Our trials team photographs vegetable rows on foot, and in season we lack the people for it.
We want a small four-wheeled field robot that drives along the rows and records the crop with a forward camera.

1. Volume is 40 robots a year. Aim for parts and assembly at no more than 4,500 euros each, and no more than 3,000 euros of tooling in all.
2. It must fit paths between beds: at most 600 mm wide. It must pass under irrigation lines: at most 550 mm high.
3. At the row's end it must turn round within a circle of 1.2 m.
4. Keep at least 80 mm clear under the body. The front must ride over clods, not push them.
5. It carries 10 kg of samples or instruments, tied down on top.
6. Speed is at least 0.9 m/s on level soil. With its payload it must climb 15 degrees and stand there.
7. It works for 2.5 hours on a charge, and is charged without being opened.
8. A stop button, a lost radio link or a lost supply must stop it within 1 m, even from full speed down 15 degrees with the payload.
9. The camera's lens sits 250 to 400 mm above the ground. The robot logs its satellite position, and shows its state by lamps to a person ahead of it.
10. It works in rain, dust and wet soil, and in full sun at up to 35 °C. It is not pressure-washed.
11. Two people lift it into a van: at most 40 kg without payload.
12. Our farm workshop must be able to set, clean and repair it with hand tools.

The designer's answer:

**Turning at the row's end**

The 1.2 m circle decides the layout. With steered front wheels at 35 degrees of lock, the outer wheel runs on a radius of wheelbase / sin 35°. To stay within 0.6 m the wheelbase can be 0.34 m at most, a short base under a body some 760 mm long, and the front wheels would need room to swing. So I fix all four wheels and steer by driving the two sides at different speeds. The farthest corner, at the window frame, lies 477 mm from the middle, so it turns in 0.95 m.

Skidding costs torque. I size for 44 kg: 34 kg of robot and 10 of payload, or 432 N. With a side grip of 0.6, a wheelbase of 502 and a track of 450 mm, each side must push 0.6 × 432 × 0.251 / 0.45 = 145 N. At a wheel radius of 0.13 m that is 19 N m. On 15 degrees gravity takes 432 × sin 15° × 0.13 / 2 = 7.3 N m a side, and soft soil about 4.6 more, so a climb needs 12. Turning sets the peak and climbing the rating.

The wheels are bought trolley wheels, 260 x 85, with tube and split rim. The floor hangs 34 mm below the axles, and the nuts and screw ends under it take another 6, which leaves 90 mm above the ground. A 200 mm wheel would leave 60.

**One motor for two wheels**

A gearmotor in each wheel would do away with chains, but it means two more gearmotors with brakes, 5.1 kg, and two more driver channels. The cost aim speaks against that. One 150 W gearmotor a side drives the nearer axle by a short 06B chain, and a long chain joins the two axles. Each motor gives 13 N m rated and 25 peak; after 4 % chain loss that is 12.5 and 24, against 12 and 19. At 75 rpm the robot does π × 0.26 × 75 / 60 = 1.02 m/s.

Each motor with brake and encoder is 206 mm long, and there are 208 mm between the inner rails, so the two cannot lie in line. I put them at opposite ends, across the body. The left drive turned half round is then the right drive, and one set of rails, axles and sprockets serves both. The bearing housing and plate take up 16 mm in front of each gearhead, so the encoder reaches through a notch in the far rail, which foam closes.

On a 48.8 mm sprocket the peak torque pulls the chain with 25 / 0.0244 = 1,020 N. I don't hang that on the gearhead. The motor sprocket has a sleeve that runs in two 6805 bearings in its own housing, and the gearhead gives torque only. The front bearing takes 1.72 times the pull, 1,760 N.

Each 15 mm axle of C45 runs in two sealed flange units, one on the tub's wall and one on the inner rail, 68.5 mm apart. If two wheels carry everything over a bump of 3 g, each sees 650 N at 59 mm from the outer bearing: 38 N m, or 115 MPa. C45 yields above 300, but fatigue at the collar's sharp corner must still be worked out. Turned bushes fill the housings' loose bolt holes, so that the chains can't drag them out of line.

The short chain is set by slots in the motor plate. The long chain's upper run passes under one idler and over another, whose pins slide in upright slots and take up 25 mm, 2.2 % of its length. Guards and a hatch cover each chain channel; the hatch lifts off for the long chain's tensioning and oil; for the short chain the box and the guard above it come out.

**A body that lets the rain through**

At forty a year and with little money for tooling, sheet work suits the body best. A welded tube frame would need a jig, and a skin below it as well. Instead one folded channel of 2.5 mm aluminium is both floor and side rails. The inner rails are 3 mm sheet, the posts are sawn angle. The front wall continues downward as a skid that rises at 35 degrees, so clods pass under it. Axles, hubs and sprockets are turned. The hub caps and the window frame are printed in PA12, because a mould for either would use up the tooling money.

The lid is 1 mm galvanised steel with 44 x 8 slots, through which straps hold the payload anywhere. Two 20 mm square tubes carry it. All 100 N in the middle of one gives 7.2 N m over a section modulus of 787 mm³, 9 MPa. Between the tubes the sheet spans 304 mm, so a small heavy load should stand over a tube.

Slots let rain in, and sealing so large a lid would be a struggle. I seal the electrics instead: power parts in one IP66 box at the rear, logic in one at the front, each with a membrane vent. Water leaves by six holes in the floor. Every lead enters a box by a sealed plug, and no cable crosses a moving joint.

White acrylic side panels slide into grooved black HDPE strips. In the sun a strip's ends move about 1.8 mm on the frame, so its end screws have room to slide, and it stops 2 mm short of any wall it faces.

A camera on the lid would sit above the 400 mm limit, so the camera looks out through a window in the front wall, 318 mm up, with four lamps beside it. A fifth lamp lights a red lens on the lid's edge. The antenna stands on a bracket behind the rear wall, where a payload on the lid doesn't lie over it.

**Stopping and supply**

The battery holds 25.6 V × 12 Ah = 307 Wh. At my estimate of 104 W on average, 85 % of it lasts 2.5 hours. A socket on the rear wall charges it.

The stop button lies in series with the contactor's coil and both brakes. The brakes close when current fails, and the controller drops the same circuit when the radio link is lost. Each gives 0.4 × 40 = 16 N m at the wheels, twice what the slope asks. Both push with 32 / 0.13 = 246 N against 112 N of gravity, so 44 kg slows at 3 m/s² and stops in 0.17 m; brake delay and the motors' inertia bring my estimate to 0.5 m.

**Putting it together**

Each drive is built on its rail at the bench, lowered into the tub and pushed outward until its axles pass the wall. Motors, cradle, posts, guards and end walls follow, then the boxes, wired and shut beforehand, and the battery. Panels, wheels and lid come last. The nuts of the split rims lie inside the hub's flange, out of a spanner's reach while the wheel is on.

**Against the needs**

- Cost: not costed. Two motors, one drive design for both sides and no moulds serve it. Parts, assembly and tooling must be priced before release.
- Width 535 mm of 600 and height 466.5 mm of 550 over the handles: met, as long as a load stands no more than 118 mm above the lid.
- Turning circle 0.95 m: met in size; the torque rests on an assumed grip, and soft soil raises it to 19 + 4.6 = 23.6 of 24 N m; to be tested.
- Clearance 90 mm: met on round tyres, with 10 mm left for their squash. Riding over clods: to be tested.
- Payload 10 kg: met over the tubes, with 27 MPa at 3 g against a yield of 170; the lid's sag between them is to be tested.
- Speed 1.02 m/s against 0.9: met if slip and squash take under 11 %, to be measured. Climbing: needs 12 of the 12.5 N m that a side gives continuously, on an assumed soil drag; to be tested. If climb or turn falls short, stronger gearmotors are needed. Standing: met, 16 against 7.3 N m.
- Running time: 2.5 hours at 104 W, but missed on soft soil at full speed: 2 × 4.6 × 7.85 = 72 W at the wheels and 25 for brakes, contactor and computer leave only 7 for the motors' losses. The battery must grow. Charging while closed: met.
- Stopping: about 0.5 m by estimate, on a grip of 246 / 417 = 0.59; for wet soil it must be worked out, and both tested. After a lost radio link the robot also runs 0.1 m for each 0.1 s until the controller notices. So the controller is set to drop the brakes' circuit no later than 0.2 s after the last signal: 0.5 + 0.2 = 0.7 m.
- Camera height 318 mm, within 250 to 400: met. The tinted pane dims both the picture and the four lamps behind it, and the lid hides low sky ahead of the antenna; pictures, lamps in full sun and position are to be tested.
- Rain, dust, wet soil and heat: to be tested. I expect about 78 °C at the computer's processor; it slows itself from 80, so its cooling must improve. The controller's self-resetting fuse holds about 1 A when hot, against a draw of up to 0.9; a larger one must go in.
- Mass: 30 kg is my specified estimate, and the parts add up to about 34. Both meet 40. The lift puts some 170 N on each handle; a backing bar carries it to within 1 mm of the lid's skirt. To be tested.
- Hand tools: met, though the lid has 13 screws. Rivets would have to be drilled out for a repair, so M4 screws with lock nuts hold the end walls, posts, wear strips, idler plates, battery cradle and antenna bracket. The nuts of wear strips, idler plates and cradle lie on the side away from chains and battery. A wear strip lies under the chains, so its drive must come out before it. On the controller board, supply, coil and brakes need two contacts each and the two encoders four. With the encoders swapped each motor would answer to the other's speed and could run away, so each plug there differs from all others in series or number of ways, and fits no other socket.

The tyres run 8 mm from the side strips. Sticky soil can pack there; this stays open until the track is widened, within the 65 mm of width left, and the axles' bending worked out anew.

design.py (build123d, millimetres) builds the pieces and their assembly, and ends with product, the parts list, where each made piece names the folder of its shop programs. Its other words: bodies: what moves as one, the first standing still; joins: how the copies of a body hold; joints: a tree, each at 0 in the pose drawn; couples: gears, screws, belts and cables; rolls: how it runs on the floor; cables: drawn only; order: each copy with the way it comes from, and how far; show: about six seconds of the product at work; along: threaded on before the wire is fixed; carries: the load of its use; yearly: how many are made in a year; spec: the ratings, loads, sizes and flows of such a product; drives: what moves each axis; tools: tool points with their payload. Part 1 of 4:

FILE: design.py
"""Four-wheeled skid-steer field robot. x forward, y to the left, z up; the origin lies on the ground between the wheels."""
import math

from build123d import *


X, Y, Z = Vector(1, 0, 0), Vector(0, 1, 0), Vector(0, 0, 1)
LOW = (Align.CENTER, Align.CENTER, Align.MIN)
HIGH = (Align.CENTER, Align.CENTER, Align.MAX)
SIDES = (1, -1)  # left, right

# ---- Stock and holes
GALV, GALV_R = 1.0, 1.0  # galvanised sheet and its inside bend radius
THIN, THIN_R = 1.5, 2.0  # thin aluminium sheet
PLATE, TUB_T, PLATE_R = 3.0, 2.5, 4.0  # thick aluminium sheet
CLEAR = {3: 3.4, 4: 4.5, 5: 5.5, 6: 6.6, 8: 9.0}  # clearance holes
CLINCH = {4: (5.4, 7.9, 2.0), 5: (6.4, 8.7, 2.0)}  # clinch nuts: shank, body, height
STANDOFF = {2.5: 4.2, 3: 4.2, 4: 7.1}  # clinch standoffs: barrel
TAPPING_HOLE = 4.2  # round a strip's tapping screw

# ---- Axes
TYRE_D, TYRE_W = 260, 85
AXLE_Z = TYRE_D / 2
WHEELBASE, TRACK = 502, 450  # the wheelbase is 53 chain pitches, less what the idlers take up; the tyres run 8 clear of the strips

# ---- Lid
LID_REAR, LID_FRONT, LID_HALF, LID_Z = -322, 441, 158, 432
SKIRT_Z, LIP, LID_END_Z = 386, 8, 398
LID_PLAY, LID_SCREW_HOLE = 0.5, 5.2  # room for the scatter of its bends
SLOT_L, SLOT_W, EDGE_SLOT_R, COLUMNS = 44, 8, 2.5, 21
COLUMN_PITCH = (LID_FRONT - LID_REAR) / COLUMNS
SLOT_ROWS = (128, 38, -82)  # of the even columns; the odd ones lie the other way round
LID_HOLES = (  # diameter, y, columns counted from the front
    (22, 82, (4, 14)), (22, -82, (5, 15)),
    (8, 18, (1, 5, 9, 11, 15, 19)), (8, -18, (4, 8, 10, 14, 18, 20)),
    (8, 146, (3, 7, 13, 17)), (8, -146, (2, 6, 12, 16)))
SMALL_HOLE, NOSE_HOLES, SKIRT_HOLE = 4, ((408, -8), (429, -8)), (416, 394)  # two in the top, one in the right skirt
NOTCH_Y, NOTCH_W, NOTCH_REACH = -18, 5, (5, 12)  # over the front bend: into the top, and down the flap
HANDLE_X, HANDLE_Y, HANDLE_SPAN, HANDLE_H, HANDLE_D, HANDLE_R = 28, 149, 140, 30.5, 8, 12
HANDLE_TAP, HANDLE_DRILL, BACKING = 9, 12, (220, 14, 4)
LENS_L, LENS_LEG, LENS_T = 44, 7, 1.5

# ---- Tub and walls
FRONT, REAR = LID_FRONT - GALV, LID_REAR + GALV + LID_PLAY  # outer faces of the end walls
FRONT_IN, REAR_IN = FRONT - THIN, REAR + THIN
INNER_Y = LID_HALF - GALV
TUB_Y = INNER_Y + TUB_T
FLOOR_Z = 96
FLOOR_TOP = FLOOR_Z + TUB_T
TUB_TOP, FLOOR_FRONT, FLOOR_REAR = 245, 274, -317
NOSE_Z, NOSE_ANGLE = 209.5, 35
WALL_TOP, WALL_HALF, FOOT = 422, INNER_Y - 0.3, 24
FOOT_SCREWS = (-60, 0, 60)
DRAIN_D, DRAINS = 8, [(s * x, s * y) for x, y in ((200, 0), (200, 114), (-50, 114)) for s in SIDES]

# ---- Posts and cross members
ANGLE, ANGLE_T, POST_TOP, POST_FOOT, FRONT_POST_FOOT = 25, 2, 428, 183, 213
UPRIGHT_X, UPRIGHT_GAUGE, CORNER_GAUGE, CROSS_GAUGE = (-129, 195), 12, 17, 14  # heels, and hole lines from a heel
POST_SCREWS, FRONT_POST_SCREWS, REAR_WALL_SCREWS = (197, 233), (222, 236), (215, 290, 365)
TUBE, TUBE_T, TUBE_HALF, ACCESS_D = 20, 2, 155, 11
CROSS_Z = LID_Z - GALV - TUBE / 2
SKIRT_SCREWS = (401, 416)
CORNER_Y, CORNER_SCREWS = 149, (246, 319, 353, 389)
LID_END_SCREW_Z = 414

# ---- Side panels and their strips
PANEL_Y, PANEL_T, PANEL_PLAY, PANEL_NOSE = TUB_Y + 10, 3, 0.5, 3  # the play is set by the top strip, whose screws have room in the posts
HEAT_PLAY, STRIP_WASHER = 2, (4.3, 12, 1)  # at 35 K of sun, a strip's ends move 1.8 on the frame and a panel grows 1.2
STRIP_Y = PANEL_Y + 5
TOP_STRIP, BOTTOM_STRIP = (370, SKIRT_Z), (154, 168)
GROOVE_W, GROOVE_DEPTH = 3.4, 4
STRIP_SCREW_EDGE, STRIP_PILOT, STRIP_PILOT_DEPTH = 5, 2.7, 11.5
BOTTOM_STRIP_SCREWS = (-304, -85, 85, 325)
NOSE_STRIP_H = 20
BUFFER, BUFFER_GAP = (12, 200, 5), 3.5  # foam, free and as squeezed
CORNER_STRIP_Y, CORNER_STRIP_Z = 143, 212

# ---- Window
FRAME_HALF, FRAME_Z, CHEEK, BAR = 142, (221, 397), 8, 15
BAR_EDGES, BAR_LIP, FRAME_R = (246, 365), 9, (5, 14)
MOUTH, SIGHT = (132, 262, 349), (114, 280, 340)  # the reveal at the cheeks and at the pane: half width, sill, head
SPIGOT = (123, 270, 348)
SIGHT_LAND, SPIGOT_PLAY = 1.5, 0.3  # the reveal ends in a land, just clear of the pane
FRAME_SCREWS = [(y, z) for y in (-116, 116) for z in (232, 383)]
FRAME_SINK, PANE_SCREW_Z = 4, 289
GASKET_T, GASKET_GAP, PANE_T, PANE_HALF, PANE_Z = 3, 2, 4, 130, (251, 367)  # foam, free and as squeezed
PANE_FIXINGS, BOSS_D, BOSS_PILOT = [(y, z) for y in (-118, -40, 40, 118) for z in (260, 358)], 8, (2.8, 9.5)
PLASTIC_HOLE, WASHER = 5, (4.3, 9, 0.8)
PANE_X = FRONT_IN - GASKET_GAP - PANE_T
LAMP_STANDOFF, PANE_STANDOFF = 18, 12
LAMP_X = FRONT_IN - LAMP_STANDOFF  # rear face of the lamp panel
LAMP_HALF, LAMP_FOOT, LAMP_ROOF_Z, LAMP_ROOF = 126, 222, 428, 45
CLIP, CLIP_GAP, CLIP_Z, LAMP_LEAD_Y, CAMERA_LEAD_Y = (32, 12, 1), 3.6, 252, -72, 68
LAMP_HOLE = 16.2
LAMPS = {"red": [(-69, 317), (SLOT_ROWS[2], 412)], "yellow": [(-39, 317)], "green": [(-69, 290), (-39, 290)]}
CAMERA_Z, CAMERA_SCREW_Y, CAMERA_HOLE = 318, 13, 15

# ---- Chain ISO 606 06B-1 and its sprockets
PITCH, ROLLER_D, CHAIN_INSIDE, CHAIN_PLATE_H, TEETH, IDLER_TEETH = 9.525, 6.35, 5.72, 8.2, 16, 12
PITCH_R, IDLER_R = (PITCH / 2 / math.sin(math.pi / count) for count in (TEETH, IDLER_TEETH))
LONG_LINKS, SHORT_LINKS = 122, 38
SPROCKET_D, SPROCKET_L, SPROCKET_HUB_D, TOOTH_W, TOOTH_GAP_R, TOOTH_TAPER = 52.3, 18, 28, 5.3, 3.25, (3, 0.8)
KEYS = {15: (5, 32, 3.0, 9.8), 14: (5, 25, 3.0, 9.3)}  # DIN 6885 by shaft: width, length, depth in the shaft, reach of the hub's keyway

# ---- Axle line, from the middle outward
AXLE_D, AXLE_FIT, AXLE_LEAD, COLLAR_D, END_TAP, END_DRILL = 15, 0.02, 0.7, 20, 14, 19
BEARING_L, BEARING_W, BEARING_BOLTS, BEARING_HOLE = 67, 42, 53, 7  # flange unit KFL002
BEARING_FLANGE, BEARING_BOSS, RING_BACK, BEARING_RING, RING_D, AXLE_HOLE = 6.5, 13, 2, 18.5, 21, 28  # heights above its mounting face; diameters
STUD_D, STUD_L = 5, 25
BUSH_D, BUSH_BORE, BUSH_HEAD_D = BEARING_HOLE - 0.05, STUD_D + 0.1, 10  # two dowel bushes on studs locate each housing within 0.2
BUSH_L, BUSH_HEAD = BEARING_FLANGE - 0.5, BEARING_BOSS - BEARING_FLANGE
SEAL_PLATE_T, SEAL_PLATE_HOLE, V_SEAT_D, LIP_PRESS = 1, 23, 25, 0.4  # V-ring VA-25: its counterface may have a hole of 27, and reaches 37 at least
RAIL_Y = 104  # inboard face of the inner rail
SHORT_ROW = 109.5
LONG_ROW = SHORT_ROW + SPROCKET_L
COLLAR_Y = LONG_ROW + SPROCKET_L
LONG_PLANE, SHORT_PLANE = COLLAR_Y - TOOTH_W / 2, LONG_ROW - TOOTH_W / 2
COLLAR_END, SPACER_Y = TUB_Y + RING_BACK, RAIL_Y - RING_BACK
HUB_Y = TUB_Y + BEARING_RING
HUB_END = TRACK / 2 + 14
AXLE_START, AXLE_END = RAIL_Y - BEARING_RING + 0.5, HUB_END - 0.5
KEY_Y = (LONG_ROW, HUB_Y + 19)
SPACER_D, SPACER_RELIEF, END_WASHER = 25, 21, (21, 4)

# ---- Wheel
RIM_T, RIM_SEAT_R, RIM_W, RIM_FLANGE_R = 1.5, 50.8, 27, 64.5
RIM_PILOT, RIM_PCD, VALVE_W, VALVE_ANGLE = 40, 58, 15, 22.5
WHEEL_SCREW_ANGLE, RIM_SCREW_ANGLE, RIM_NUT_HOLE = 45, 0, 11  # four M8 hold the wheel on; four M5 of its own hold the rim's halves against 4 kN of air
HUB_FLANGE_D, HUB_FLANGE_T, HUB_BOSS_D = 76, 12, 28
HUB_SLEEVE, HUB_SLEEVE_BORE, V_SEAT_L = 3.5, RING_D + 0.4, 5.5  # the V-ring's seat reaches over the bearing's inner ring
HUB_PILOT_D, HUB_FACES = RIM_PILOT - 0.2, [y - TRACK / 2 + RIM_T for y in (HUB_Y - HUB_SLEEVE, HUB_END)]
TREAD_PITCHES, TREAD_GROOVE, TREAD_ROW = 30, 3.2, 17
CAP_D, CAP_W, CAP_T, CAP_SKIRT, DISC_D, DISC_T = 126, 38, 2.5, 4.5, 96, 1
HUB_PILOT_L, CAP_GROOVE = 5, (26.2, 3.3)  # the groove lies against the pilot's face
FINGERS, FINGER_L, FINGER_T, FINGER_GAP, BARB = 6, 20, 2, 2.5, 0.7  # on with about 40 N, off with 70

# ---- Inner rail and motor
RAIL_TOP, RAIL_HALF, RAIL_FOOT_HALF, RAIL_FOOT_Y, RAIL_EDGE_Y = 178, 286, 268, 80, 131
RAIL_SCREW_Y, RAIL_SCREWS, RAIL_TRAVEL = 88, (-240, -100, 0, 100, 240), 3  # slots in the floor let the rail settle where the clamped axles want it
RAIL_GUIDE = 5.2  # the middle slot is narrow, and locates the rail lengthwise
MOTOR_RISE, MOTOR_NOTCH, MOTOR_NOTCH_R, FILLER_T = 10, (62, 116), 12, 10
MOTOR_RUN = math.sqrt(((SHORT_LINKS - TEETH) / 2 * PITCH) ** 2 - MOTOR_RISE ** 2)
MOTOR_X, MOTOR_Z = -WHEELBASE / 2 + MOTOR_RUN, AXLE_Z + MOTOR_RISE
MOTOR_PLATE, MOTOR_BOLTS, MOTOR_TRAVEL = (112, 64, 4), (86, 40), 6
GEAR_D, GEAR_L, GEAR_PILOT, GEAR_PILOT_L, GEAR_PCD = 62, 65, 40, 3, 52
MOTOR_D, MOTOR_L, BRAKE_D, BRAKE_L, ENCODER_D, ENCODER_L = 68, 101, 56, 24, 44, 16
MOTOR_SHAFT_D, MOTOR_SHAFT_L, MOTOR_SHOULDER, MOTOR_KEY_Z, SHAFT_TAP, SHAFT_WASHER = 14, 39, (17, 4.5), 22, 12.5, (5.3, 20, 1.5)
MOTOR_LEADS = (42, 10, 152)  # the two leads leave sideways: from the axis, above and below it, behind the face
SADDLE_W, SADDLE_T, SADDLE_INSET, SADDLE_SQUEEZE = 44, 10, 4, 1  # rubber between the motor's tail and the floor
# The motor's sprocket runs in two bearings of its own, so the gearhead gives torque only. The chain pulls 530 N at the rated torque and
# 1020 at the peak; the front bearing then takes 920 N (23,000 hours) and 1760 N (it bears 2600). The key sees 90 MPa at the peak.
BALL_BEARINGS = {6805: (25, 28.8, 37, 7), 6900: (10, 13.8, 22, 6)}  # bore, inner ring, outside, width
HOUSING_FLANGE, HOUSING_NOSE_D, HOUSING_L = 12, 43, 28.5
HOUSING_BORE, HOUSING_RECESS = BALL_BEARINGS[6805][2] + 0.02, (GEAR_PILOT + 0.03, GEAR_PILOT_L + 0.5)  # H7
PLATE_Y = RAIL_Y - MOTOR_PLATE[2]
MOTOR_FACE = PLATE_Y - HOUSING_FLANGE
SLEEVE_D, SLEEVE_L, SLEEVE_SEAT = BALL_BEARINGS[6805][0] + 0.01, LONG_ROW - MOTOR_FACE - MOTOR_SHOULDER[1], HOUSING_L - MOTOR_SHOULDER[1]  # k5
SLEEVE_SPACER = (25.1, 28.5, 9.5)
SLEEVE_BEARINGS = [HOUSING_L - BALL_BEARINGS[6805][3] - k * (SLEEVE_SPACER[2] + BALL_BEARINGS[6805][3]) for k in (0, 1)]  # from the gearhead's face

# ---- Idlers, guards and wear strip
# The long chain's upper run passes under one idler and over the other. Their slots give it 2 more slack than drawn,
# or take up 25: 2.2 % of wear, and more than a pair of links.
IDLER_AT, IDLER_SLOT_Z, IDLER_TRAVEL = ((-28, 151), (28, 137)), 144, 20
IDLER_D, IDLER_L, IDLER_HUB_D, IDLER_BORE = 40, 11, 26, 19.5
IDLER_SEAT, IDLER_W = BALL_BEARINGS[6900][2] - 0.01, BALL_BEARINGS[6900][3]  # N7
IDLER_Y = LONG_PLANE + TOOTH_W / 2 - IDLER_L
IDLER_PLATE, IDLER_PLATE_Z, IDLER_PLATE_SCREWS = (88, 54, 4), 143, (-16, 16)  # it spreads the pins' opposed moments over the web
PIN_Y = RAIL_Y + PLATE + IDLER_PLATE[2]
PIN_FOOT, PIN_D, PIN_TAP, PIN_DRILL, CLIP_GROOVE = (20, 4), 13.5, 17, 21, (8, 1.05)
PIN_JOURNAL, PIN_SHOULDER = BALL_BEARINGS[6900][0] - 0.01, IDLER_Y + IDLER_L - IDLER_W - PIN_Y  # g6
PIN_GROOVE = PIN_SHOULDER + IDLER_W + 0.15
PIN_L = PIN_GROOVE + CLIP_GROOVE[1] + 1.8
PIN_FLATS, PIN_FLATS_L = 12, 11  # a spanner holds the pin through the hatch while its screw is tightened
GUARD_Y, GUARD_END_Z, GUARD_TOP = INNER_Y - 1, 107, RAIL_TOP + THIN
HATCH_HALF, HATCH_GAP, HATCH_SCREW_X = 99, 1, 70  # between the guards, over the idlers, for the long chain's joining link and its oil
WEAR_Y, WEAR_STRIP, WEAR_SCREWS = 136, (440, 30), (180, -6)  # the long chain's lower run lies on it when slack; the screws' pitch, and their offset from its middle

# ---- Boxes, battery and electrics
BOX_X, BOX, BOX_LID_H, BOX_WALL, BOX_R = 182, (160, 230, 68), 22, 2.5, 5
BOX_SCREWS, BOX_POST_R, BOX_SCREW_SINK, BOX_BOSS, BOX_LUG = (146, 216), 7, 12, (9, 5), (14, 3)
MOUNT_Y, MOUNT_H = 122, 15
BOX_Z = GUARD_TOP + MOUNT_H
TRAY, TRAY_SCREWS = (150, 222), (104, 208)
TRAY_Z = BOX_Z + BOX_WALL + BOX_BOSS[1] + THIN
BATTERY, BATTERY_POSTS, BOOT = (181, 77, 167), (-75, 22, 8), (18, 12)
CRADLE, CRADLE_SLOT_Z, CRADLE_SLOT_W, STRAP_X, STRAP_W, STRAP_T = (186, 84, 45), 20, 5, 35, 25, 1.4
PAD, PAD_X, CRADLE_SCREW_Y = (38, 70, 5), (-70, 0, 70), 22
BATTERY_Z = FLOOR_TOP + THIN + PAD[2]
EAR_T = 3
# bought units on the trays: middle, and from there to each of the two screws
DRIVER, CONTACTOR, FUSES, BUS = ((-150, -5), (0, 49)), ((-226, 10), (0, 31)), ((-197, 75), (41, 0)), ((-200, -66), (0, 32))
SHUNT, DIODE, RESISTOR = ((-233, -64), (0, 27)), ((-167, -75), (15, 0)), ((-166, -98), (17, 0))
CONVERTER, RADIO, GNSS = ((146, 8), (31, 0)), ((221, -4), (28, 0)), ((221, 23), (29, 0))
POWER_UNITS, LOGIC_UNITS = (DRIVER, CONTACTOR, FUSES, BUS, SHUNT, DIODE, RESISTOR), (CONVERTER, RADIO, GNSS)
BOARD_AT, BOARD, BOARD_HOLES, BOARD_R = (190, -58), (100, 80, 1.6), (90, 70), 3
COMPUTER_AT, COMPUTER_HOLES = (168, 80), (58, 49)  # Raspberry Pi hole pattern
USB_C_SOCKET, USB_C_PLUG = (9, 7), 12  # the angled supply plug stands out this far, and has room to be drawn before the converter
BOARD_STANDOFF = 8
BOARD_Z = TRAY_Z - THIN + BOARD_STANDOFF
# Each plug differs from all others in series or pin count, so no two leads can be swapped. The brakes use two of their five pins.
SOCKETS = {  # JST on the controller board: middle, series, pins, angle
    "stop": (-43, -22, "PH", 2, 90), "coil": (-43, -11, "XH", 2, 90), "driver": (-43, 2, "XH", 3, 90), "left encoder": (-43, 18, "XH", 4, 90), "brakes": (-30, -33, "XH", 5, 0),
    "supply": (-28, 33, "VH", 2, 0), "right encoder": (-10, 33, "PH", 4, 0), "radio": (10, 33, "PH", 3, 0), "computer": (27, 33, "ZH", 3, 0), "lamps": (43, 0, "XH", 10, 90)}
# sealed connectors in the boxes' walls: barrel, flange, depth inside, nose; the plug's diameter and length
CONNECTORS = {"power": (21, 27, 16, 21, 26, 50), "signal": (16, 20, 14, 12, 15, 32), "aerial": (8, 12, 10, 6, 9, 24)}
PORT_FLANGE, PORT_NOSE, PORT_NUT, ELBOW = 3, 13, 4, (25, 24)  # a signal plug's lead leaves sideways, at this height and reach
PORT_Y, PORT_Z = (57, 85), (220, 246)
VENT_Y, VENT_THREAD, VENT_L, VENT_HEAD, VENT_NUT = -36, (12, 1.5), 10, (16, 6), (17, 5)  # in each box's outer wall; head and nut: flats, height
SWITCH_Z, STOP_Y, MAIN_Y, CHARGE_Y, SWITCH_HOLE = 340, -60, 59, 0, 22.3
SWITCH_NOTCH, SWITCH_ROOF = (3.2, 24.1), (65, 105)  # the notch to IEC 60947-5-1; the roof's depth and half width
SEAL, SEAL_GAP = (26, 34, 1.2), 1  # flat rubber ring between a switch and the wall, free and as squeezed
SWITCH_FACE = -THIN - SEAL_GAP
# the antenna stands behind the rear wall, clear of the steel lid, and has the zenith and the sky to both sides and behind
ANTENNA, ANTENNA_X, SHELF_Z, SHELF_REAR, BRACKET_HALF, BRACKET_FOOT = (50, 16), -356, 397, -382, 34, 362
ANTENNA_STUD, BRACKET_SCREW_Y, GROMMET_Z, GROMMET_HOLE, GROMMET_BORE, LOOM_Z = 14, 24, 370, 14, 10, 312


# ---- Places and common features

def facing(point, way):
    """A place whose z points out of the face that a fastener bears on."""
    return Location(Plane(origin=point, z_dir=way))


def behind(places, depth):
    """The same places on the far side of that depth."""
    return [p * Location((0, 0, -depth), (180, 0, 0)) for p in places]


def across(x, y, z):
    """On an axis of the left drive: z outward, x forward, y down."""
    return Location(Plane(origin=(x, y, z), x_dir=X, z_dir=Y))


def both(places):
    """Places on the left drive, then the same on the right one, which is turned half round."""
    return [turn * p for turn in (Location(), Rot(0, 0, 180)) for p in places]


def grid(a, b):
    return [(i * a / 2, j * b / 2) for i in (-1, 1) for j in (-1, 1)]


def circle_of(d, count, start=45):
    return [(d / 2 * math.cos(a), d / 2 * math.sin(a)) for a in (math.radians(start + k * 360 / count) for k in range(count))]


def nose_x(z, lift=0):
    """Where the sloping underside of the nose reaches that height."""
    return FRONT - (NOSE_Z + lift - z) / math.tan(math.radians(NOSE_ANGLE))


def nose_z(x, lift=0):
    return NOSE_Z + lift - (FRONT - x) * math.tan(math.radians(NOSE_ANGLE))


def column_x(k):
    return LID_FRONT - k * COLUMN_PITCH


def pierce(places, d, reach=8):
    with Locations(*places):
        Cylinder(d / 2, 2 * reach, mode=Mode.SUBTRACT)


def blind(places, d, tapped, drill, drilled):
    """Tapped holes that end in the narrower drilled bore."""
    with Locations(*places):
        Cylinder(d / 2, tapped, align=HIGH, mode=Mode.SUBTRACT)
        Cylinder(drill / 2, drilled, align=HIGH, mode=Mode.SUBTRACT)


def rod(d, z0, z1, at=(0, 0), mode=Mode.ADD):
    with Locations((*at, min(z0, z1))):
        Cylinder(d / 2, abs(z1 - z0), align=LOW, mode=mode)


def block(length, width, z0, z1, at=(0, 0), mode=Mode.ADD):
    with Locations((*at, min(z0, z1))):
        Box(length, width, abs(z1 - z0), align=LOW, mode=mode)


def outline(plane, *corners):
    with BuildSketch(plane) as sketch:
        with BuildLine():
            Polyline(*corners, close=True)
        make_face()
    return sketch.sketch


def window(plane, half, z0, z1, r):
    with BuildSketch(plane) as sketch:
        with Locations((0, (z0 + z1) / 2)):
            RectangleRounded(2 * half, z1 - z0, r)
    return sketch.sketch


def folded(plane, face, t, r):
    """The section of a bent sheet: one face runs through these corners, and the metal lies to its left."""
    face = [Vector(p) for p in face]
    ways = [(b - a).normalized() for a, b in zip(face, face[1:])]
    lefts = [Z.cross(w) for w in ways]
    back = [p + (a + b) * (t / (1 + a.dot(b))) for p, a, b in zip(face, lefts[:1] + lefts, lefts + lefts[-1:])]
    with BuildSketch(plane) as sketch:
        Polygon(*face, *reversed(back), align=None)
        for k in range(1, len(face) - 1):
            to_left = ways[k - 1].cross(ways[k]).Z > 0
            for corner, outside in ((face[k], to_left), (back[k], not to_left)):
                fillet(sketch.vertices().sort_by_distance(corner)[0], r + t * outside)
    return sketch.sketch


def turned(*profile):
    """Adds a solid of revolution about z from (radius, z) corners."""
    revolve(outline(Plane.XZ, *profile), Axis.Z)


def keyway(shaft, z0, z1):
    width, _, _, reach = KEYS[shaft]
    block(reach, width, z0, z1, (reach / 2, 0), Mode.SUBTRACT)


def key_seat(shaft, z):
    width, length, depth, _ = KEYS[shaft]
    with BuildSketch(Plane.YZ.offset(shaft / 2 - depth)) as seat:
        with Locations((0, z)):
            SlotOverall(length, width, rotation=90)
    extrude(seat.sketch, shaft, mode=Mode.SUBTRACT)


def screws_of(units):
    return [Pos(x + s * dx, y + s * dy, TRAY_Z) for (x, y), (dx, dy) in units for s in SIDES]


def port(box, kind, way, y, z, lead=-Z):
    """A connector in a box's front or rear wall: z points out of the box, y the way that an angled plug's lead leaves."""
    return box, kind, Location(Plane(((-BOX_X, BOX_X)[box] + way.X * BOX[0] / 2, y, z), x_dir=lead.cross(way), z_dir=way))


# Axles in turn: rear left (driven), front left, front right (driven), rear right.
AXLES = both([across(x * WHEELBASE / 2, 0, AXLE_Z) for x in (-1, 1)])
WHEELS = [a * Pos(0, 0, TRACK / 2) for a in AXLES]
MOTORS = both([across(MOTOR_X, MOTOR_FACE, MOTOR_Z)])
IDLERS = both([across(x, 0, z) for x, z in IDLER_AT])
IDLER_PLATES = both([across(0, RAIL_Y + PLATE, IDLER_PLATE_Z)])
IDLER_HOLES = [p * Pos(0, y, IDLER_PLATE[2]) for p in IDLER_PLATES for y in IDLER_PLATE_SCREWS]
OUTER_BEARINGS = [a * Pos(0, 0, TUB_Y) for a in AXLES]
INNER_BEARINGS = [a * Location((0, 0, RAIL_Y), (180, 0, 0)) for a in AXLES]
OUTER_BOLTS = [b * Pos(s * BEARING_BOLTS / 2, 0) for b in OUTER_BEARINGS for s in SIDES]
INNER_BOLTS = [b * Pos(s * BEARING_BOLTS / 2, 0) for b in INNER_BEARINGS for s in SIDES]
PLATE_BOLTS = [m * Location((*p, HOUSING_FLANGE), (180, 0, 0)) for m in MOTORS for p in grid(*MOTOR_BOLTS)]
RAIL_FEET = both([facing((x, RAIL_SCREW_Y, FLOOR_Z), -Z) for x in RAIL_SCREWS])
WEAR_STRIPS = both([Pos(0, WEAR_Y, FLOOR_TOP)])
WEAR_HOLES = [w * Pos(k * WEAR_SCREWS[0], WEAR_SCREWS[1], THIN) for w in WEAR_STRIPS for k in (-1, 0, 1)]
HATCH_SCREWS = both([Pos(s * HATCH_SCREW_X, MOUNT_Y, GUARD_TOP) for s in SIDES])
MOUNTS = both([Pos(s * BOX_X + k * BOX_SCREWS[0] / 2, MOUNT_Y, GUARD_TOP) for s in SIDES for k in SIDES])
BOXES = [Pos(-BOX_X, 0, BOX_Z), Pos(BOX_X, 0, BOX_Z)]  # power, logic
TRAYS = [Pos(-BOX_X, 0, TRAY_Z), Pos(BOX_X, 0, TRAY_Z)]
PORTS = {  # box, connector, place; the inner walls face the battery
    "supply": port(0, "power", X, PORT_Y[0], PORT_Z[1]), "left motor": port(0, "power", X, -PORT_Y[0], PORT_Z[1]), "right motor": port(0, "power", X, PORT_Y[1], PORT_Z[0]),
    "power link": port(0, "power", X, -PORT_Y[1], PORT_Z[0]), "logic link": port(1, "power", -X, -PORT_Y[1], PORT_Z[0]),
    "charge": port(0, "signal", -X, CHARGE_Y, PORT_Z[1], Z), "stop": port(1, "signal", -X, PORT_Y[1], PORT_Z[1], Z),
    "left encoder": port(1, "signal", -X, -PORT_Y[0], PORT_Z[1]), "right encoder": port(1, "signal", -X, PORT_Y[0], PORT_Z[0]),
    "camera": port(1, "signal", X, CAMERA_LEAD_Y, PORT_Z[1]), "lamps": port(1, "signal", X, LAMP_LEAD_Y, PORT_Z[1]),
    "gnss": port(1, "aerial", -X, PORT_Y[0], PORT_Z[1]), "radio": port(1, "aerial", -X, PORT_Y[1], PORT_Z[0])}
POWER_PORTS, SIGNAL_PORTS, AERIAL_PORTS = ([place for _, kind, place in PORTS.values() if kind == size] for size in CONNECTORS)
VENTS = [facing((s * (BOX_X + BOX[0] / 2), VENT_Y, PORT_Z[1]), s * X) for s in (-1, 1)]  # power, logic
ANTENNA_AT, GROMMET_AT = Pos(ANTENNA_X, 0, SHELF_Z), facing((REAR, 0, GROMMET_Z), -X)
BRACKET_HOLES = [facing((REAR - PLATE, s * BRACKET_SCREW_Y, GROMMET_Z), -X) for s in SIDES]
BOARD_POSTS = [Pos(BOARD_AT[0] + x, BOARD_AT[1] + y, TRAY_Z - THIN) for x, y in grid(*BOARD_HOLES)]
COMPUTER_POSTS = [Pos(COMPUTER_AT[0] + x, COMPUTER_AT[1] + y, TRAY_Z - THIN) for x, y in grid(*COMPUTER_HOLES)]
CRADLE_HOLES = [Pos(x, y, FLOOR_TOP + THIN) for x, y in grid(2 * STRAP_X, 2 * CRADLE_SCREW_Y)]
FRONT_FEET = [Pos(FLOOR_FRONT - FOOT / 2, y, FLOOR_TOP) for y in FOOT_SCREWS]
REAR_FEET = [Pos(FLOOR_REAR + FOOT / 2, y, FLOOR_TOP) for y in FOOT_SCREWS]
POST_LINES = [REAR_IN + CORNER_GAUGE, *(x - UPRIGHT_GAUGE for x in UPRIGHT_X), FRONT_IN - CORNER_GAUGE]
POST_FEET = [facing((x, s * TUB_Y, z), s * Y) for s in SIDES for x, zs in zip(POST_LINES, [POST_SCREWS] * 3 + [FRONT_POST_SCREWS]) for z in zs]
SKIRT_HOLES = [facing((x, s * LID_HALF, z), s * Y) for s in SIDES for x, zs in zip(POST_LINES, (SKIRT_SCREWS[1:], SKIRT_SCREWS, SKIRT_SCREWS, SKIRT_SCREWS[:1])) for z in zs]
LID_END_HOLE = [facing((LID_FRONT, 0, LID_END_SCREW_Z), X)]
CORNER_HOLES = [facing((LID_FRONT, s * CORNER_Y, z), X) for s in SIDES for z in CORNER_SCREWS]
REAR_WALL_HOLES = [facing((REAR, s * (INNER_Y - CROSS_GAUGE), z), -X) for s in SIDES for z in REAR_WALL_SCREWS]
CROSS_BOLTS = [facing((x + TUBE_T, s * (INNER_Y - CROSS_GAUGE), CROSS_Z), X) for s in SIDES for x in UPRIGHT_X]
TOP_STRIP_HOLES = [facing((x, s * (INNER_Y - ANGLE_T), TOP_STRIP[1] - STRIP_SCREW_EDGE), -s * Y) for s in SIDES for x in POST_LINES]
BOTTOM_STRIP_HOLES = [facing((x, s * INNER_Y, BOTTOM_STRIP[0] + STRIP_SCREW_EDGE), -s * Y) for s in SIDES for x in BOTTOM_STRIP_SCREWS]
HANDLE_HOLES = [facing((HANDLE_X + k * HANDLE_SPAN / 2, s * HANDLE_Y, LID_Z - GALV), -Z) for s in SIDES for k in SIDES]
WINDOW_HOLES = [facing((FRONT, y, z), X) for y, z in FRAME_SCREWS]
LAMP_POSTS = [facing((LAMP_X, y, z), X) for y, z in (*FRAME_SCREWS, (0, PANE_SCREW_Z))]
LAMP_PLACES = {colour: [Location(Plane((LAMP_X + THIN, y, z), x_dir=Y, z_dir=X)) for y, z in spots] for colour, spots in LAMPS.items()}
ALL_LAMPS = [p for places in LAMP_PLACES.values() for p in places]
CAMERA_HOLES = [facing((LAMP_X + THIN, s * CAMERA_SCREW_Y, CAMERA_Z), X) for s in SIDES]
STOP_AT, MAIN_AT, CHARGE_AT = (Location(Plane((REAR, y, SWITCH_Z), x_dir=-Y, z_dir=-X)) for y in (STOP_Y, MAIN_Y, CHARGE_Y))


# ---- Skin

def make_lid():
    bend = GALV + GALV_R
    with BuildPart() as lid:
        side = [(LID_HALF + LIP, SKIRT_Z + GALV), (LID_HALF, SKIRT_Z + GALV), (LID_HALF, LID_Z)]
        extrude(folded(Plane.YZ.offset(LID_REAR + bend), side + [(-y, z) for y, z in reversed(side)], GALV, GALV_R), LID_FRONT - LID_REAR - 2 * bend, dir=X)
        extrude(folded(Plane.XZ, [(LID_FRONT, LID_END_Z), (LID_FRONT, LID_Z), (LID_REAR, LID_Z), (LID_REAR, LID_END_Z)], GALV, GALV_R), LID_HALF - bend, both=True)
        with BuildSketch(Plane.XY.offset(LID_Z)):
            with Locations([(column_x(k), y * (-1) ** k) for k in range(1, COLUMNS) for y in SLOT_ROWS]):
                SlotOverall(SLOT_L, SLOT_W, rotation=90)
            for d, y, columns in LID_HOLES:
                with Locations([(column_x(k), y) for k in columns]):
                    Circle(d / 2)
        extrude(amount=-GALV, mode=Mode.SUBTRACT)
        # the first and the last column of slots run over the end bends; 3 wider, to reach right through them
        reach = SLOT_W / 2 + 1.5
        for k, way in ((0, X), (COLUMNS, -X)):
            for y in SLOT_ROWS:
                corner = (column_x(k), y * (-1) ** k, LID_Z)
                for normal in (Z, way):
                    with BuildSketch(Plane(corner, x_dir=Y, z_dir=normal)):
                        RectangleRounded(SLOT_L, 2 * reach, EDGE_SLOT_R)
                    extrude(amount=-bend, mode=Mode.SUBTRACT)
        for normal, reach in zip((Z, X), NOTCH_REACH):
            with BuildSketch(Plane((LID_FRONT, NOTCH_Y, LID_Z), x_dir=Y, z_dir=normal)):
                RectangleRounded(NOTCH_W, 2 * reach, 2)
            extrude(amount=-bend, mode=Mode.SUBTRACT)
        pierce([*(Pos(*p, LID_Z) for p in NOSE_HOLES), facing((SKIRT_HOLE[0], -LID_HALF, SKIRT_HOLE[1]), -Y)], SMALL_HOLE, 2)
        pierce(SKIRT_HOLES + LID_END_HOLE, LID_SCREW_HOLE, 2)
        pierce(HANDLE_HOLES, CLEAR[5], 2)
    return lid.part


def make_handle():
    with BuildPart() as handle:
        half = HANDLE_SPAN / 2
        with BuildLine(Plane.XZ):
            FilletPolyline((-half, 0), (-half, HANDLE_H), (half, HANDLE_H), (half, 0), radius=HANDLE_R)
        with BuildSketch():
            with Locations((-half, 0)):
                Circle(HANDLE_D / 2)
        sweep()
        blind([facing((s * half, 0, 0), -Z) for s in SIDES], 5, HANDLE_TAP, 4.2, HANDLE_DRILL)
    return handle.part


def make_handle_backing():
    """Bonded under the lid, it spreads a sideways pull on the handle along the thin sheet."""
    with BuildPart() as backing:
        with BuildSketch():
            SlotOverall(*BACKING[:2])
            with Locations([(s * HANDLE_SPAN / 2, 0) for s in SIDES]):
                Circle(CLEAR[5] / 2, mode=Mode.SUBTRACT)
        extrude(amount=BACKING[2])
    return backing.part


def make_lens():
    """Red cap over a slot of the lid's front bend; its stem takes the light of a lamp behind it. The origin is the lid's corner."""
    with BuildPart() as lens:
        extrude(folded(Plane.XZ, [(-LENS_LEG, 0), (0, 0), (0, -LENS_LEG)], LENS_T, GALV + GALV_R), LENS_L / 2, both=True)
        with Locations(Rot(0, 45, 0)):
            block(4.4, LENS_L - 8, -7, 0.5)
    return lens.part


def make_side_panel():
    with BuildPart() as panel:
        x0, x1 = REAR_IN + BUFFER_GAP, FRONT
        z0, z1 = BOTTOM_STRIP[1] - GROOVE_DEPTH, TOP_STRIP[0] + GROOVE_DEPTH - PANEL_PLAY
        extrude(outline(Plane.XY, (x0, z0), (nose_x(z0, PANEL_NOSE), z0), (x1, nose_z(x1, PANEL_NOSE)), (x1, z1), (x0, z1)), PANEL_T)
    return panel.part


def make_strip(top, side):
    """Black strip with the groove that the side panel slides in."""
    (z0, z1), inner = (TOP_STRIP, INNER_Y) if top else (BOTTOM_STRIP, TUB_Y)
    rear, ends = REAR_IN + HEAT_PLAY, [FRONT - HEAT_PLAY] * 2 if top else (nose_x(z0), nose_x(z1))
    with BuildPart() as strip:
        extrude(outline(Plane.XZ.offset(-inner), (rear, z0), (ends[0], z0), (ends[1], z1), (rear, z1)), STRIP_Y - inner, dir=Y)
        edge = z0 if top else z1
        block(4 * FRONT, GROOVE_W, edge - GROOVE_DEPTH, edge + GROOVE_DEPTH, (0, PANEL_Y + PANEL_T / 2), Mode.SUBTRACT)
        with Locations(*(TOP_STRIP_HOLES if top else BOTTOM_STRIP_HOLES)[:4]):
            Cylinder(STRIP_PILOT / 2, (ANGLE_T if top else TUB_T) + STRIP_PILOT_DEPTH, align=HIGH, mode=Mode.SUBTRACT)
        if side < 0:
            mirror(about=Plane.XZ, mode=Mode.REPLACE)
    return strip.part


def make_top_strip_left():
    return make_strip(True, 1)


def make_top_strip_right():
    return make_strip(True, -1)


def make_bottom_strip_left():
    return make_strip(False, 1)


def make_bottom_strip_right():
    return make_strip(False, -1)


def make_nose_strip():
    """Foam filler behind the side panel's sloping edge; the panel slides past it."""
    z = BOTTOM_STRIP[1]
    with BuildPart() as strip:
        extrude(outline(Plane.XY, (nose_x(z), z), (FRONT_IN, nose_z(FRONT_IN)), (FRONT_IN, nose_z(FRONT_IN, NOSE_STRIP_H)), (nose_x(z, NOSE_STRIP_H), z)), PANEL_Y - TUB_Y)
    return strip.part


def make_panel_buffer():
    """Keeps the side panel forward against the corner strip, and gives way as it grows."""
    with BuildPart() as buffer:
        Box(*BUFFER, align=LOW)
    return buffer.part


def make_corner_strip():
    with BuildPart() as strip:
        with BuildSketch() as shape:
            edge, shoulder = PANEL_Y + PANEL_T, TOP_STRIP[0] + GROOVE_DEPTH
            Polygon((CORNER_STRIP_Y, CORNER_STRIP_Z), (edge, CORNER_STRIP_Z), (edge, shoulder), (LID_HALF, CORNER_SCREWS[-1] + 3), (LID_HALF, FRAME_Z[1]), (CORNER_STRIP_Y, FRAME_Z[1]), align=None)
            fillet(shape.vertices(), 1.5)
            with Locations([(CORNER_Y, z) for z in CORNER_SCREWS]):
                Circle(CLEAR[4] / 2, mode=Mode.SUBTRACT)
        extrude(amount=GALV)
    return strip.part


def make_window_frame():
    """The origin lies in the face of the front wall."""
    back = -THIN - GASKET_GAP
    with BuildPart() as frame:
        with BuildSketch(Plane.YZ) as shape:
            with Locations((0, sum(FRAME_Z) / 2)):
                Rectangle(2 * FRAME_HALF, FRAME_Z[1] - FRAME_Z[0])
            fillet(shape.vertices().group_by(Axis.Y)[0], FRAME_R[0])
            fillet(shape.vertices().group_by(Axis.Y)[-1], FRAME_R[1])
        extrude(amount=BAR)
        with BuildSketch(Plane.YZ.offset(CHEEK)):  # leaves the top and the bottom bar, each with a lip at its ends
            with Locations((0, sum(BAR_EDGES) / 2)):
                RectangleRounded(2 * (FRAME_HALF - BAR_LIP), BAR_EDGES[1] - BAR_EDGES[0], 1.5)
                Rectangle(4 * FRAME_HALF, BAR_EDGES[1] - BAR_EDGES[0] - 2 * BAR_LIP)
        extrude(amount=BAR, mode=Mode.SUBTRACT)
        extrude(window(Plane.YZ, *SPIGOT, 3), back + SPIGOT_PLAY)
        with BuildSketch(Plane.YZ):  # the pane is drawn down onto these bosses
            with Locations(PANE_FIXINGS):
                Circle(BOSS_D / 2)
        extrude(amount=back)
        with Locations(*(facing((back, y, z), -X) for y, z in PANE_FIXINGS)):
            Hole(BOSS_PILOT[0] / 2, BOSS_PILOT[1])
        sight = window(Plane.YZ.offset(back + SPIGOT_PLAY + SIGHT_LAND), *SIGHT, 1.5)
        loft([sight, window(Plane.YZ.offset(CHEEK), *MOUTH, 1.5)], mode=Mode.SUBTRACT)
        extrude(sight, -SIGHT_LAND, mode=Mode.SUBTRACT)
        for z0, z1 in ((FRAME_Z[0] + 3, BAR_EDGES[0] - 3), (BAR_EDGES[1] + 3, FRAME_Z[1] - 3)):
            with BuildSketch(Plane.YZ):  # pockets behind the bars
                with Locations((0, (z0 + z1) / 2)):
                    with GridLocations(54, 0, 4, 1):
                        RectangleRounded(51, z1 - z0, 3)
            extrude(amount=BAR - 3, mode=Mode.SUBTRACT)
        with Locations(*(facing((BAR, y, z), X) for y, z in FRAME_SCREWS)):
            CounterBoreHole(PLASTIC_HOLE / 2, 4.2, FRAME_SINK)
    return frame.part


def make_pane():
    with BuildPart() as pane:
        extrude(window(Plane.XY, PANE_HALF, *PANE_Z, 5), PANE_T)
        pierce([Pos(y, z) for y, z in PANE_FIXINGS], CLEAR[4])
        pierce([Pos(0, PANE_SCREW_Z)], PLASTIC_HOLE)
    return pane.part


def make_window_gasket():
    with BuildPart() as gasket:
        extrude(window(Plane.XY, PANE_HALF, *PANE_Z, 5), GASKET_T)
        extrude(window(Plane.XY, SPIGOT[0] + 0.5, SPIGOT[1] - 0.5, SPIGOT[2] + 0.5, 3), GASKET_T, mode=Mode.SUBTRACT)
        pierce([Pos(y, z) for y, z in PANE_FIXINGS], BOSS_D + 1)
    return gasket.part


def make_lamp_panel():
    """Carries lamps and camera; its top flange is their roof."""
    with BuildPart() as panel:
        extrude(folded(Plane.XZ, [(LAMP_X + THIN, LAMP_FOOT), (LAMP_X + THIN, LAMP_ROOF_Z), (LAMP_X - LAMP_ROOF, LAMP_ROOF_Z)], THIN, THIN_R), LAMP_HALF, both=True)
        pierce(ALL_LAMPS, LAMP_HOLE, 2)
        pierce(LAMP_POSTS, STANDOFF[4], 2)
        pierce([facing((LAMP_X, 0, CAMERA_Z), X)], CAMERA_HOLE, 2)
        pierce(CAMERA_HOLES, CLEAR[3], 2)
    return panel.part


def make_front_wall():
    """Front wall and nose skid in one; its foot lies under the tub's floor."""
    z = FLOOR_Z - THIN
    with BuildPart() as wall:
        extrude(folded(Plane.XZ, [(FLOOR_FRONT - FOOT, z), (nose_x(z), z), (FRONT, NOSE_Z), (FRONT, WALL_TOP)], THIN, THIN_R), WALL_HALF, both=True)
        extrude(window(Plane.YZ.offset(FRONT), SPIGOT[0] + 0.5, SPIGOT[1] - 0.5, SPIGOT[2] + 0.5, 3), -THIN, mode=Mode.SUBTRACT)
        pierce(WINDOW_HOLES + CORNER_HOLES, CLEAR[4], 3)
        pierce([facing((FRONT, y, z), X) for y, z in PANE_FIXINGS], BOSS_D + 1, 3)
        pierce(LID_END_HOLE, CLINCH[4][0], 3)
        pierce(FRONT_FEET, CLEAR[4], 5)
    return wall.part


def make_rear_wall():
    """Its ears stop the side panels; its top flange keeps the rain off the switches."""
    z, top = FLOOR_Z - THIN, WALL_TOP + THIN + THIN_R
    with BuildPart() as wall:
        extrude(folded(Plane.XZ, [(REAR, WALL_TOP), (REAR, z), (FLOOR_REAR + FOOT, z)], THIN, THIN_R), STRIP_Y, both=True)
        edge = [(TUB_Y, z), (TUB_Y, BOTTOM_STRIP[0] - 15), (STRIP_Y, BOTTOM_STRIP[0]), (STRIP_Y, SKIRT_Z - 0.5), (WALL_HALF, SKIRT_Z - 0.5), (WALL_HALF, WALL_TOP)]
        extrude(outline(Plane.YZ.offset(REAR), *edge, *((-y, h) for y, h in reversed(edge))), 2 * FOOT, dir=X, mode=Mode.INTERSECT)
        extrude(folded(Plane.XZ, [(REAR + SWITCH_ROOF[0], top), (REAR, top), (REAR, SKIRT_Z)], THIN, THIN_R), SWITCH_ROOF[1], both=True)
        pierce([STOP_AT, MAIN_AT], SWITCH_HOLE)
        with Locations(MAIN_AT):
            block(*SWITCH_NOTCH, -THIN, 0, (0, (SWITCH_NOTCH[1] - SWITCH_HOLE) / 2), Mode.SUBTRACT)
        pierce([CHARGE_AT], LAMP_HOLE)
        pierce([GROMMET_AT], GROMMET_HOLE)
        pierce(REAR_WALL_HOLES + REAR_FEET + BRACKET_HOLES, CLEAR[4], 5)
    return wall.part


def make_antenna_bracket():
    """Its shelf is the antenna's ground plane; its leg straddles the grommet."""
    with BuildPart() as bracket:
        extrude(folded(Plane.XZ, [(REAR, BRACKET_FOOT), (REAR, SHELF_Z), (SHELF_REAR, SHELF_Z)], PLATE, PLATE_R), BRACKET_HALF, both=True)
        fillet(bracket.edges().filter_by(Axis.Z).group_by(Axis.X)[0], 15)
        with BuildSketch(Plane.YZ.offset(REAR)):
            with Locations((0, BRACKET_FOOT)):
                SlotCenterToCenter(2 * (GROMMET_Z - BRACKET_FOOT), GROMMET_HOLE + 6, rotation=90)
        extrude(amount=-PLATE, mode=Mode.SUBTRACT)
        pierce([ANTENNA_AT], LAMP_HOLE)
        pierce(BRACKET_HOLES, CLEAR[4], 5)
    return bracket.part


def make_tub():
    """Floor and both side rails in one channel."""
    tangent = FLOOR_TOP + PLATE_R
    with BuildPart() as tub:
        extrude(folded(Plane.YZ.offset(REAR_IN), [(-TUB_Y, TUB_TOP), (-TUB_Y, FLOOR_Z), (TUB_Y, FLOOR_Z), (TUB_Y, TUB_TOP)], TUB_T, PLATE_R), FRONT_IN - REAR_IN, dir=X)
        extrude(outline(Plane.XZ, (FLOOR_FRONT, 0), (FRONT, 0), (FRONT, NOSE_Z), (nose_x(tangent), tangent), (FLOOR_FRONT, tangent)), STRIP_Y, both=True, mode=Mode.SUBTRACT)
        extrude(outline(Plane.XZ, (REAR, 0), (FLOOR_REAR, 0), (FLOOR_REAR, tangent), (REAR, tangent)), STRIP_Y, both=True, mode=Mode.SUBTRACT)
        for a, b in zip(POST_LINES, POST_LINES[1:]):  # the sides are lower between the posts
            with BuildSketch(Plane.XZ):
                with Locations(((a + b) / 2, TUB_TOP)):
                    RectangleRounded(b - a - 2 * ANGLE, 2 * (TUB_TOP - (POST_FOOT if b < FLOOR_FRONT else FRONT_POST_FOOT)), 20)
            extrude(amount=STRIP_Y, both=True, mode=Mode.SUBTRACT)
        pierce(OUTER_BEARINGS, AXLE_HOLE)
        pierce(OUTER_BOLTS, STUD_D)
        pierce(POST_FEET + CRADLE_HOLES + WEAR_HOLES + FRONT_FEET + REAR_FEET, CLEAR[4])
        with BuildSketch(Plane.XZ):
            with Locations([(x, BOTTOM_STRIP[0] + STRIP_SCREW_EDGE) for x in BOTTOM_STRIP_SCREWS[1:3]]):
                Circle(TAPPING_HOLE / 2)
            with Locations([(x, BOTTOM_STRIP[0] + STRIP_SCREW_EDGE) for x in BOTTOM_STRIP_SCREWS[::3]]):
                SlotCenterToCenter(2 * HEAT_PLAY, TAPPING_HOLE)
        extrude(amount=TUB_Y, both=True, mode=Mode.SUBTRACT)
        with BuildSketch(Plane.XY.offset(FLOOR_Z)):
            for x, y, _ in (tuple(p.position) for p in RAIL_FEET):
                with Locations((x, y)):
                    SlotCenterToCenter(RAIL_TRAVEL, CLEAR[5] if round(x) else RAIL_GUIDE, rotation=90)
        extrude(amount=TUB_T, mode=Mode.SUBTRACT)
        pierce([Pos(x, y, FLOOR_TOP) for x, y in DRAINS], DRAIN_D)
    return tub.part


# ---- Wheels

def tyre_lining():
    """Half of the tyre's inside, from the crown to the bead, as (radius, side)."""
    Polyline((120.5, 0), (120.5, 11), (118, 24), (112, 32), (102, 36.5), (88, 36.5), (73, 31), (60, 20.5), (RIM_SEAT_R, 20.5))

def make_tyre():
    crown, half, step = TYRE_D / 2, TYRE_W / 2, 360 / TREAD_PITCHES
    length, flank, point = (math.pi * TYRE_D / TREAD_PITCHES - TREAD_GROOVE) / 2, 4.4, 9.2
    hexagon = [(length, -flank), (length, flank), (0, point), (-length, flank), (-length, -flank), (0, -point)]
    shoulder = [(length - 2.5, 10), (2.5 - length, 10), (-length, -flank), (-1.5, 0.6 - point), (-1.5, -3), (1.5, -3), (1.5, 0.6 - point), (length, -flank)]
    top = math.sqrt(crown ** 2 - length ** 2)
    section = [(top - drop, w) for drop, w in ((0, 10), (1.8, 27), (3.8, 33), (8, 38), (15.5, 41.2), (17.5, 37), (8, 27), (6, 10))]
    section = section[::-1] + [(r, -w) for r, w in section]
    rows = []  # a middle block with two notched shoulder blocks; half a pitch on, the two between them
    for blocks in ([hexagon, *([(u, s * (v + 2 * TREAD_ROW)) for u, v in shoulder] for s in SIDES)], [[(u, v + s * TREAD_ROW) for u, v in hexagon] for s in SIDES]):
        with BuildPart() as row:
            extrude([outline(Plane.YZ.offset(crown - 30), *corners).face() for corners in blocks], 40, dir=X)
            extrude(outline(Plane.XZ, *section), 2 * length, both=True, mode=Mode.INTERSECT)
        rows.append(row.part)
    with BuildPart() as tyre:
        with BuildSketch(Plane.XZ):
            with BuildLine():
                Polyline([(crown - drop, w) for drop, w in ((3.8, 0), (3.8, 10.5), (5.8, 28), (11, 36), (19, 40.4), (25, 41.9))])
                ThreePointArc((crown - 25, 41.9), (97, half), (77, 38.5))
                ThreePointArc((77, 38.5), (72, 38), (68.5, 34.5))  # rib that shields the rim
                Polyline((68.5, 34.5), (RIM_FLANGE_R + 0.5, 31), (RIM_FLANGE_R + 0.5, RIM_W), (RIM_SEAT_R + 2, RIM_W), (RIM_SEAT_R, RIM_W - 2), (RIM_SEAT_R, 20.5))
                tyre_lining()
                mirror(about=Plane.XZ)
            make_face()
        revolve(axis=Axis.Z)
        for k, row in enumerate(rows):
            with PolarLocations(0, TREAD_PITCHES, start_angle=(k + 0.5) * step / 2):
                add(row)
    return tyre.part


def make_inner_tube():
    with BuildPart() as tube:
        with BuildSketch(Plane.XZ) as section:
            with BuildLine():
                tyre_lining()
                Line((RIM_SEAT_R, 20.5), (RIM_SEAT_R, 0))
                mirror(about=Plane.XZ)
            make_face()
            offset(section.face(), -1.2, mode=Mode.SUBTRACT)
        revolve(axis=Axis.Z)
        with BuildLine(Plane.XZ):  # bent valve, behind the hub cap
            FilletPolyline((RIM_SEAT_R + 0.6, VALVE_W), (34, VALVE_W), (34, 33), radius=7)
        with BuildSketch(Plane((RIM_SEAT_R + 0.6, 0, VALVE_W), z_dir=X)):
            Circle(3.2)
        sweep()
    return tube.part


def make_rim_half():
    with BuildPart() as rim:
        revolve(folded(Plane.XZ, [(RIM_PILOT / 2, 0), (42, 0), (RIM_SEAT_R, 9), (RIM_SEAT_R, RIM_W), (RIM_FLANGE_R, RIM_W), (RIM_FLANGE_R, RIM_W + 5.5)], RIM_T, THIN_R), Axis.Z)
        pierce([Pos(*p) for p in circle_of(RIM_PCD, 4, WHEEL_SCREW_ANGLE)], CLEAR[8], 3)
        pierce([Pos(*p) for p in circle_of(RIM_PCD, 4, RIM_SCREW_ANGLE)], CLEAR[5], 3)
        pierce([Rot(0, 0, VALVE_ANGLE) * facing((RIM_SEAT_R, 0, VALVE_W), X)], 7, 4)
    return rim.part


def make_hub():
    """The origin is the face that the rim bears on. The rim's nuts lie in holes of its flange, out of a spanner's reach while the wheel is on."""
    (nose, end), bore, root, lip = HUB_FACES, AXLE_D / 2, CAP_GROOVE[0] / 2, HUB_PILOT_L + CAP_GROOVE[1]
    pilot, flange, boss, seat, sleeve, face = HUB_PILOT_D / 2, HUB_FLANGE_D / 2, HUB_BOSS_D / 2, V_SEAT_D / 2, HUB_SLEEVE_BORE / 2, nose + HUB_SLEEVE
    with BuildPart() as hub:
        turned((sleeve, nose), (seat - 0.5, nose), (seat, nose + 0.5), (seat, nose + V_SEAT_L), (boss, nose + V_SEAT_L), (boss, -HUB_FLANGE_T - 2), (boss + 2, -HUB_FLANGE_T),
               (flange - 0.5, -HUB_FLANGE_T), (flange, 0.5 - HUB_FLANGE_T), (flange, -0.5), (flange - 0.5, 0), (pilot, 0), (pilot, HUB_PILOT_L - 1), (pilot - 1, HUB_PILOT_L),
               (root, HUB_PILOT_L), (root, lip), (boss, lip), (boss, end - 1), (boss - 1, end), (bore + 0.5, end), (bore, end - 0.5), (bore, face + 0.5), (bore + 0.5, face), (sleeve, face))
        keyway(AXLE_D, face, end)
        for angle, d in ((WHEEL_SCREW_ANGLE, 8), (RIM_SCREW_ANGLE, RIM_NUT_HOLE)):
            pierce([Pos(*p) for p in circle_of(RIM_PCD, 4, angle)], d, HUB_FLANGE_T)
    return hub.part


def make_hub_cap():
    """Is prised off to free the valve and the axle's end screw. The origin is its outer face."""
    seat, boss = HUB_PILOT_L - RIM_T - CAP_W, HUB_BOSS_D / 2
    bore, catch = boss + 0.15, seat + CAP_GROOVE[1]
    with BuildPart() as cap:
        rod(CAP_D, -CAP_SKIRT, 0)
        fillet(cap.edges().filter_by(GeomType.CIRCLE).sort_by(Axis.Z)[-1], 2)
        rod(CAP_D - 2 * CAP_T, -CAP_SKIRT, -CAP_T, mode=Mode.SUBTRACT)
        # fingers whose barbs lead in at 30 degrees and let go at 45
        turned((bore + FINGER_T, -CAP_T), (bore + FINGER_T, seat), (boss + 0.4, seat), (boss - BARB, seat + 2), (boss - BARB, catch - BARB), (bore, catch + bore - boss), (bore, -CAP_T))
        with BuildSketch(Plane.XY.offset(seat)):
            with PolarLocations(bore, FINGERS):
                Rectangle(4 * FINGER_T, FINGER_GAP)
        extrude(amount=FINGER_L, mode=Mode.SUBTRACT)
    return cap.part


def make_hub_disc():
    with BuildPart() as disc:
        rod(DISC_D, 0, DISC_T)
    return disc.part


# ---- Drive

def make_axle():
    """The origin is its inboard end."""
    r, length, c0, c1 = (AXLE_D - AXLE_FIT) / 2, AXLE_END - AXLE_START, COLLAR_Y - AXLE_START, COLLAR_END - AXLE_START
    with BuildPart() as axle:
        turned((0, 0), (r - AXLE_LEAD, 0), (r, AXLE_LEAD), (r, c0), (COLLAR_D / 2, c0), (COLLAR_D / 2, c1), (r, c1), (r, length - AXLE_LEAD), (r - AXLE_LEAD, length), (0, length))
        blind([Rot(180, 0, 0), Pos(0, 0, length)], 8, END_TAP, 6.8, END_DRILL)
        for y in KEY_Y:
            key_seat(AXLE_D, y - AXLE_START)
    return axle.part


def tooth_gap(count, r, swing=33):
    """The gap on +x of a wheel with count teeth, for a roller of radius r: its root, and each flank's ends. A flank is an arc about the next roller."""
    seat, flanks = Vector(PITCH / 2 / math.sin(math.pi / count), 0), []
    for s in SIDES:
        neighbour = seat.rotate(Axis.Z, s * 360 / count)
        arm = (seat - neighbour).normalized() * (PITCH - r)
        flanks.append((neighbour + arm, neighbour + arm.rotate(Axis.Z, s * swing)))
    return seat - r * X, flanks


def toothed_rim(d, end):
    """The corners of a sprocket's rim, whose outer face lies at end."""
    rise, taper = TOOTH_TAPER
    return (d / 2 - rise, end - TOOTH_W), (d / 2, end - TOOTH_W + taper), (d / 2, end - taper), (d / 2 - rise, end)


def tooth_gaps(count, end):
    with BuildSketch(mode=Mode.PRIVATE) as gap:
        with BuildLine():
            root, flanks = tooth_gap(count, TOOTH_GAP_R)
            ThreePointArc(flanks[0][0], root, flanks[1][0])
            for s, (start, tip) in zip(SIDES, flanks):
                RadiusArc(start, tip, -s * (PITCH - TOOTH_GAP_R))
            Line(flanks[0][1], flanks[1][1])
        make_face()
    with BuildSketch(Plane.XY.offset(end - TOOTH_W), mode=Mode.PRIVATE) as gaps:
        with PolarLocations(0, count):
            add(gap.sketch)
    extrude(gaps.sketch, TOOTH_W, mode=Mode.SUBTRACT)


def make_sprocket():
    """The origin is the end of its hub."""
    r, hub = AXLE_D / 2, SPROCKET_HUB_D / 2
    with BuildPart() as sprocket:
        turned((r + 0.5, 0), (hub - 0.5, 0), (hub, 0.5), (hub, SPROCKET_L - TOOTH_W), *toothed_rim(SPROCKET_D, SPROCKET_L), (r + 0.5, SPROCKET_L), (r, SPROCKET_L - 0.5), (r, 0.5))
        tooth_gaps(TEETH, SPROCKET_L)
        keyway(AXLE_D, 0, SPROCKET_L)
    return sprocket.part


def make_motor_sprocket():
    """The origin is the end of its sleeve, which carries two bearings and takes the gearhead's shaft."""
    r, seat, hub = MOTOR_SHAFT_D / 2, SLEEVE_D / 2, SPROCKET_HUB_D / 2
    with BuildPart() as sprocket:
        turned((r + 0.5, 0), (seat - 0.5, 0), (seat, 0.5), (seat, SLEEVE_SEAT), (hub, SLEEVE_SEAT), (hub, SLEEVE_L - TOOTH_W), *toothed_rim(SPROCKET_D, SLEEVE_L),
               (r + 0.5, SLEEVE_L), (r, SLEEVE_L - 0.5), (r, 0.5))
        tooth_gaps(TEETH, SLEEVE_L)
        keyway(MOTOR_SHAFT_D, 0, SLEEVE_L)
    return sprocket.part


def make_sprocket_housing():
    """The origin is the gearhead's face. The recess for its pilot and the bearings' seat are bored in line; the gearhead locates the sprocket endwise."""
    bore, nose, flange, recess, depth = HOUSING_BORE / 2, HOUSING_NOSE_D / 2, GEAR_D / 2, HOUSING_RECESS[0] / 2, HOUSING_RECESS[1]
    with BuildPart() as housing:
        turned((recess + 0.5, 0), (flange, 0), (flange, HOUSING_FLANGE - 0.5), (flange - 0.5, HOUSING_FLANGE), (nose, HOUSING_FLANGE), (nose, HOUSING_L - 0.5), (nose - 0.5, HOUSING_L),
               (bore + 0.5, HOUSING_L), (bore, HOUSING_L - 0.5), (bore, depth), (recess, depth), (recess, 0.5))
        pierce([Pos(*p) for p in circle_of(GEAR_PCD, 4)], CLEAR[5], HOUSING_FLANGE)
    return housing.part


def make_sleeve_spacer():
    return make_ring(*SLEEVE_SPACER)


def make_bearing_ring(number, outer):
    """One ring of a sealed ball bearing; balls and seals go with the outer one."""
    bore, between, outside, width = BALL_BEARINGS[number]
    with BuildPart() as ring:
        rod(outside if outer else between, 0, width)
        rod(between + 0.1 if outer else bore, 0, width, mode=Mode.SUBTRACT)
        chamfer(ring.edges().filter_by(GeomType.CIRCLE).group_by(SortBy.RADIUS)[-1 if outer else 0], 0.3)
    return ring.part
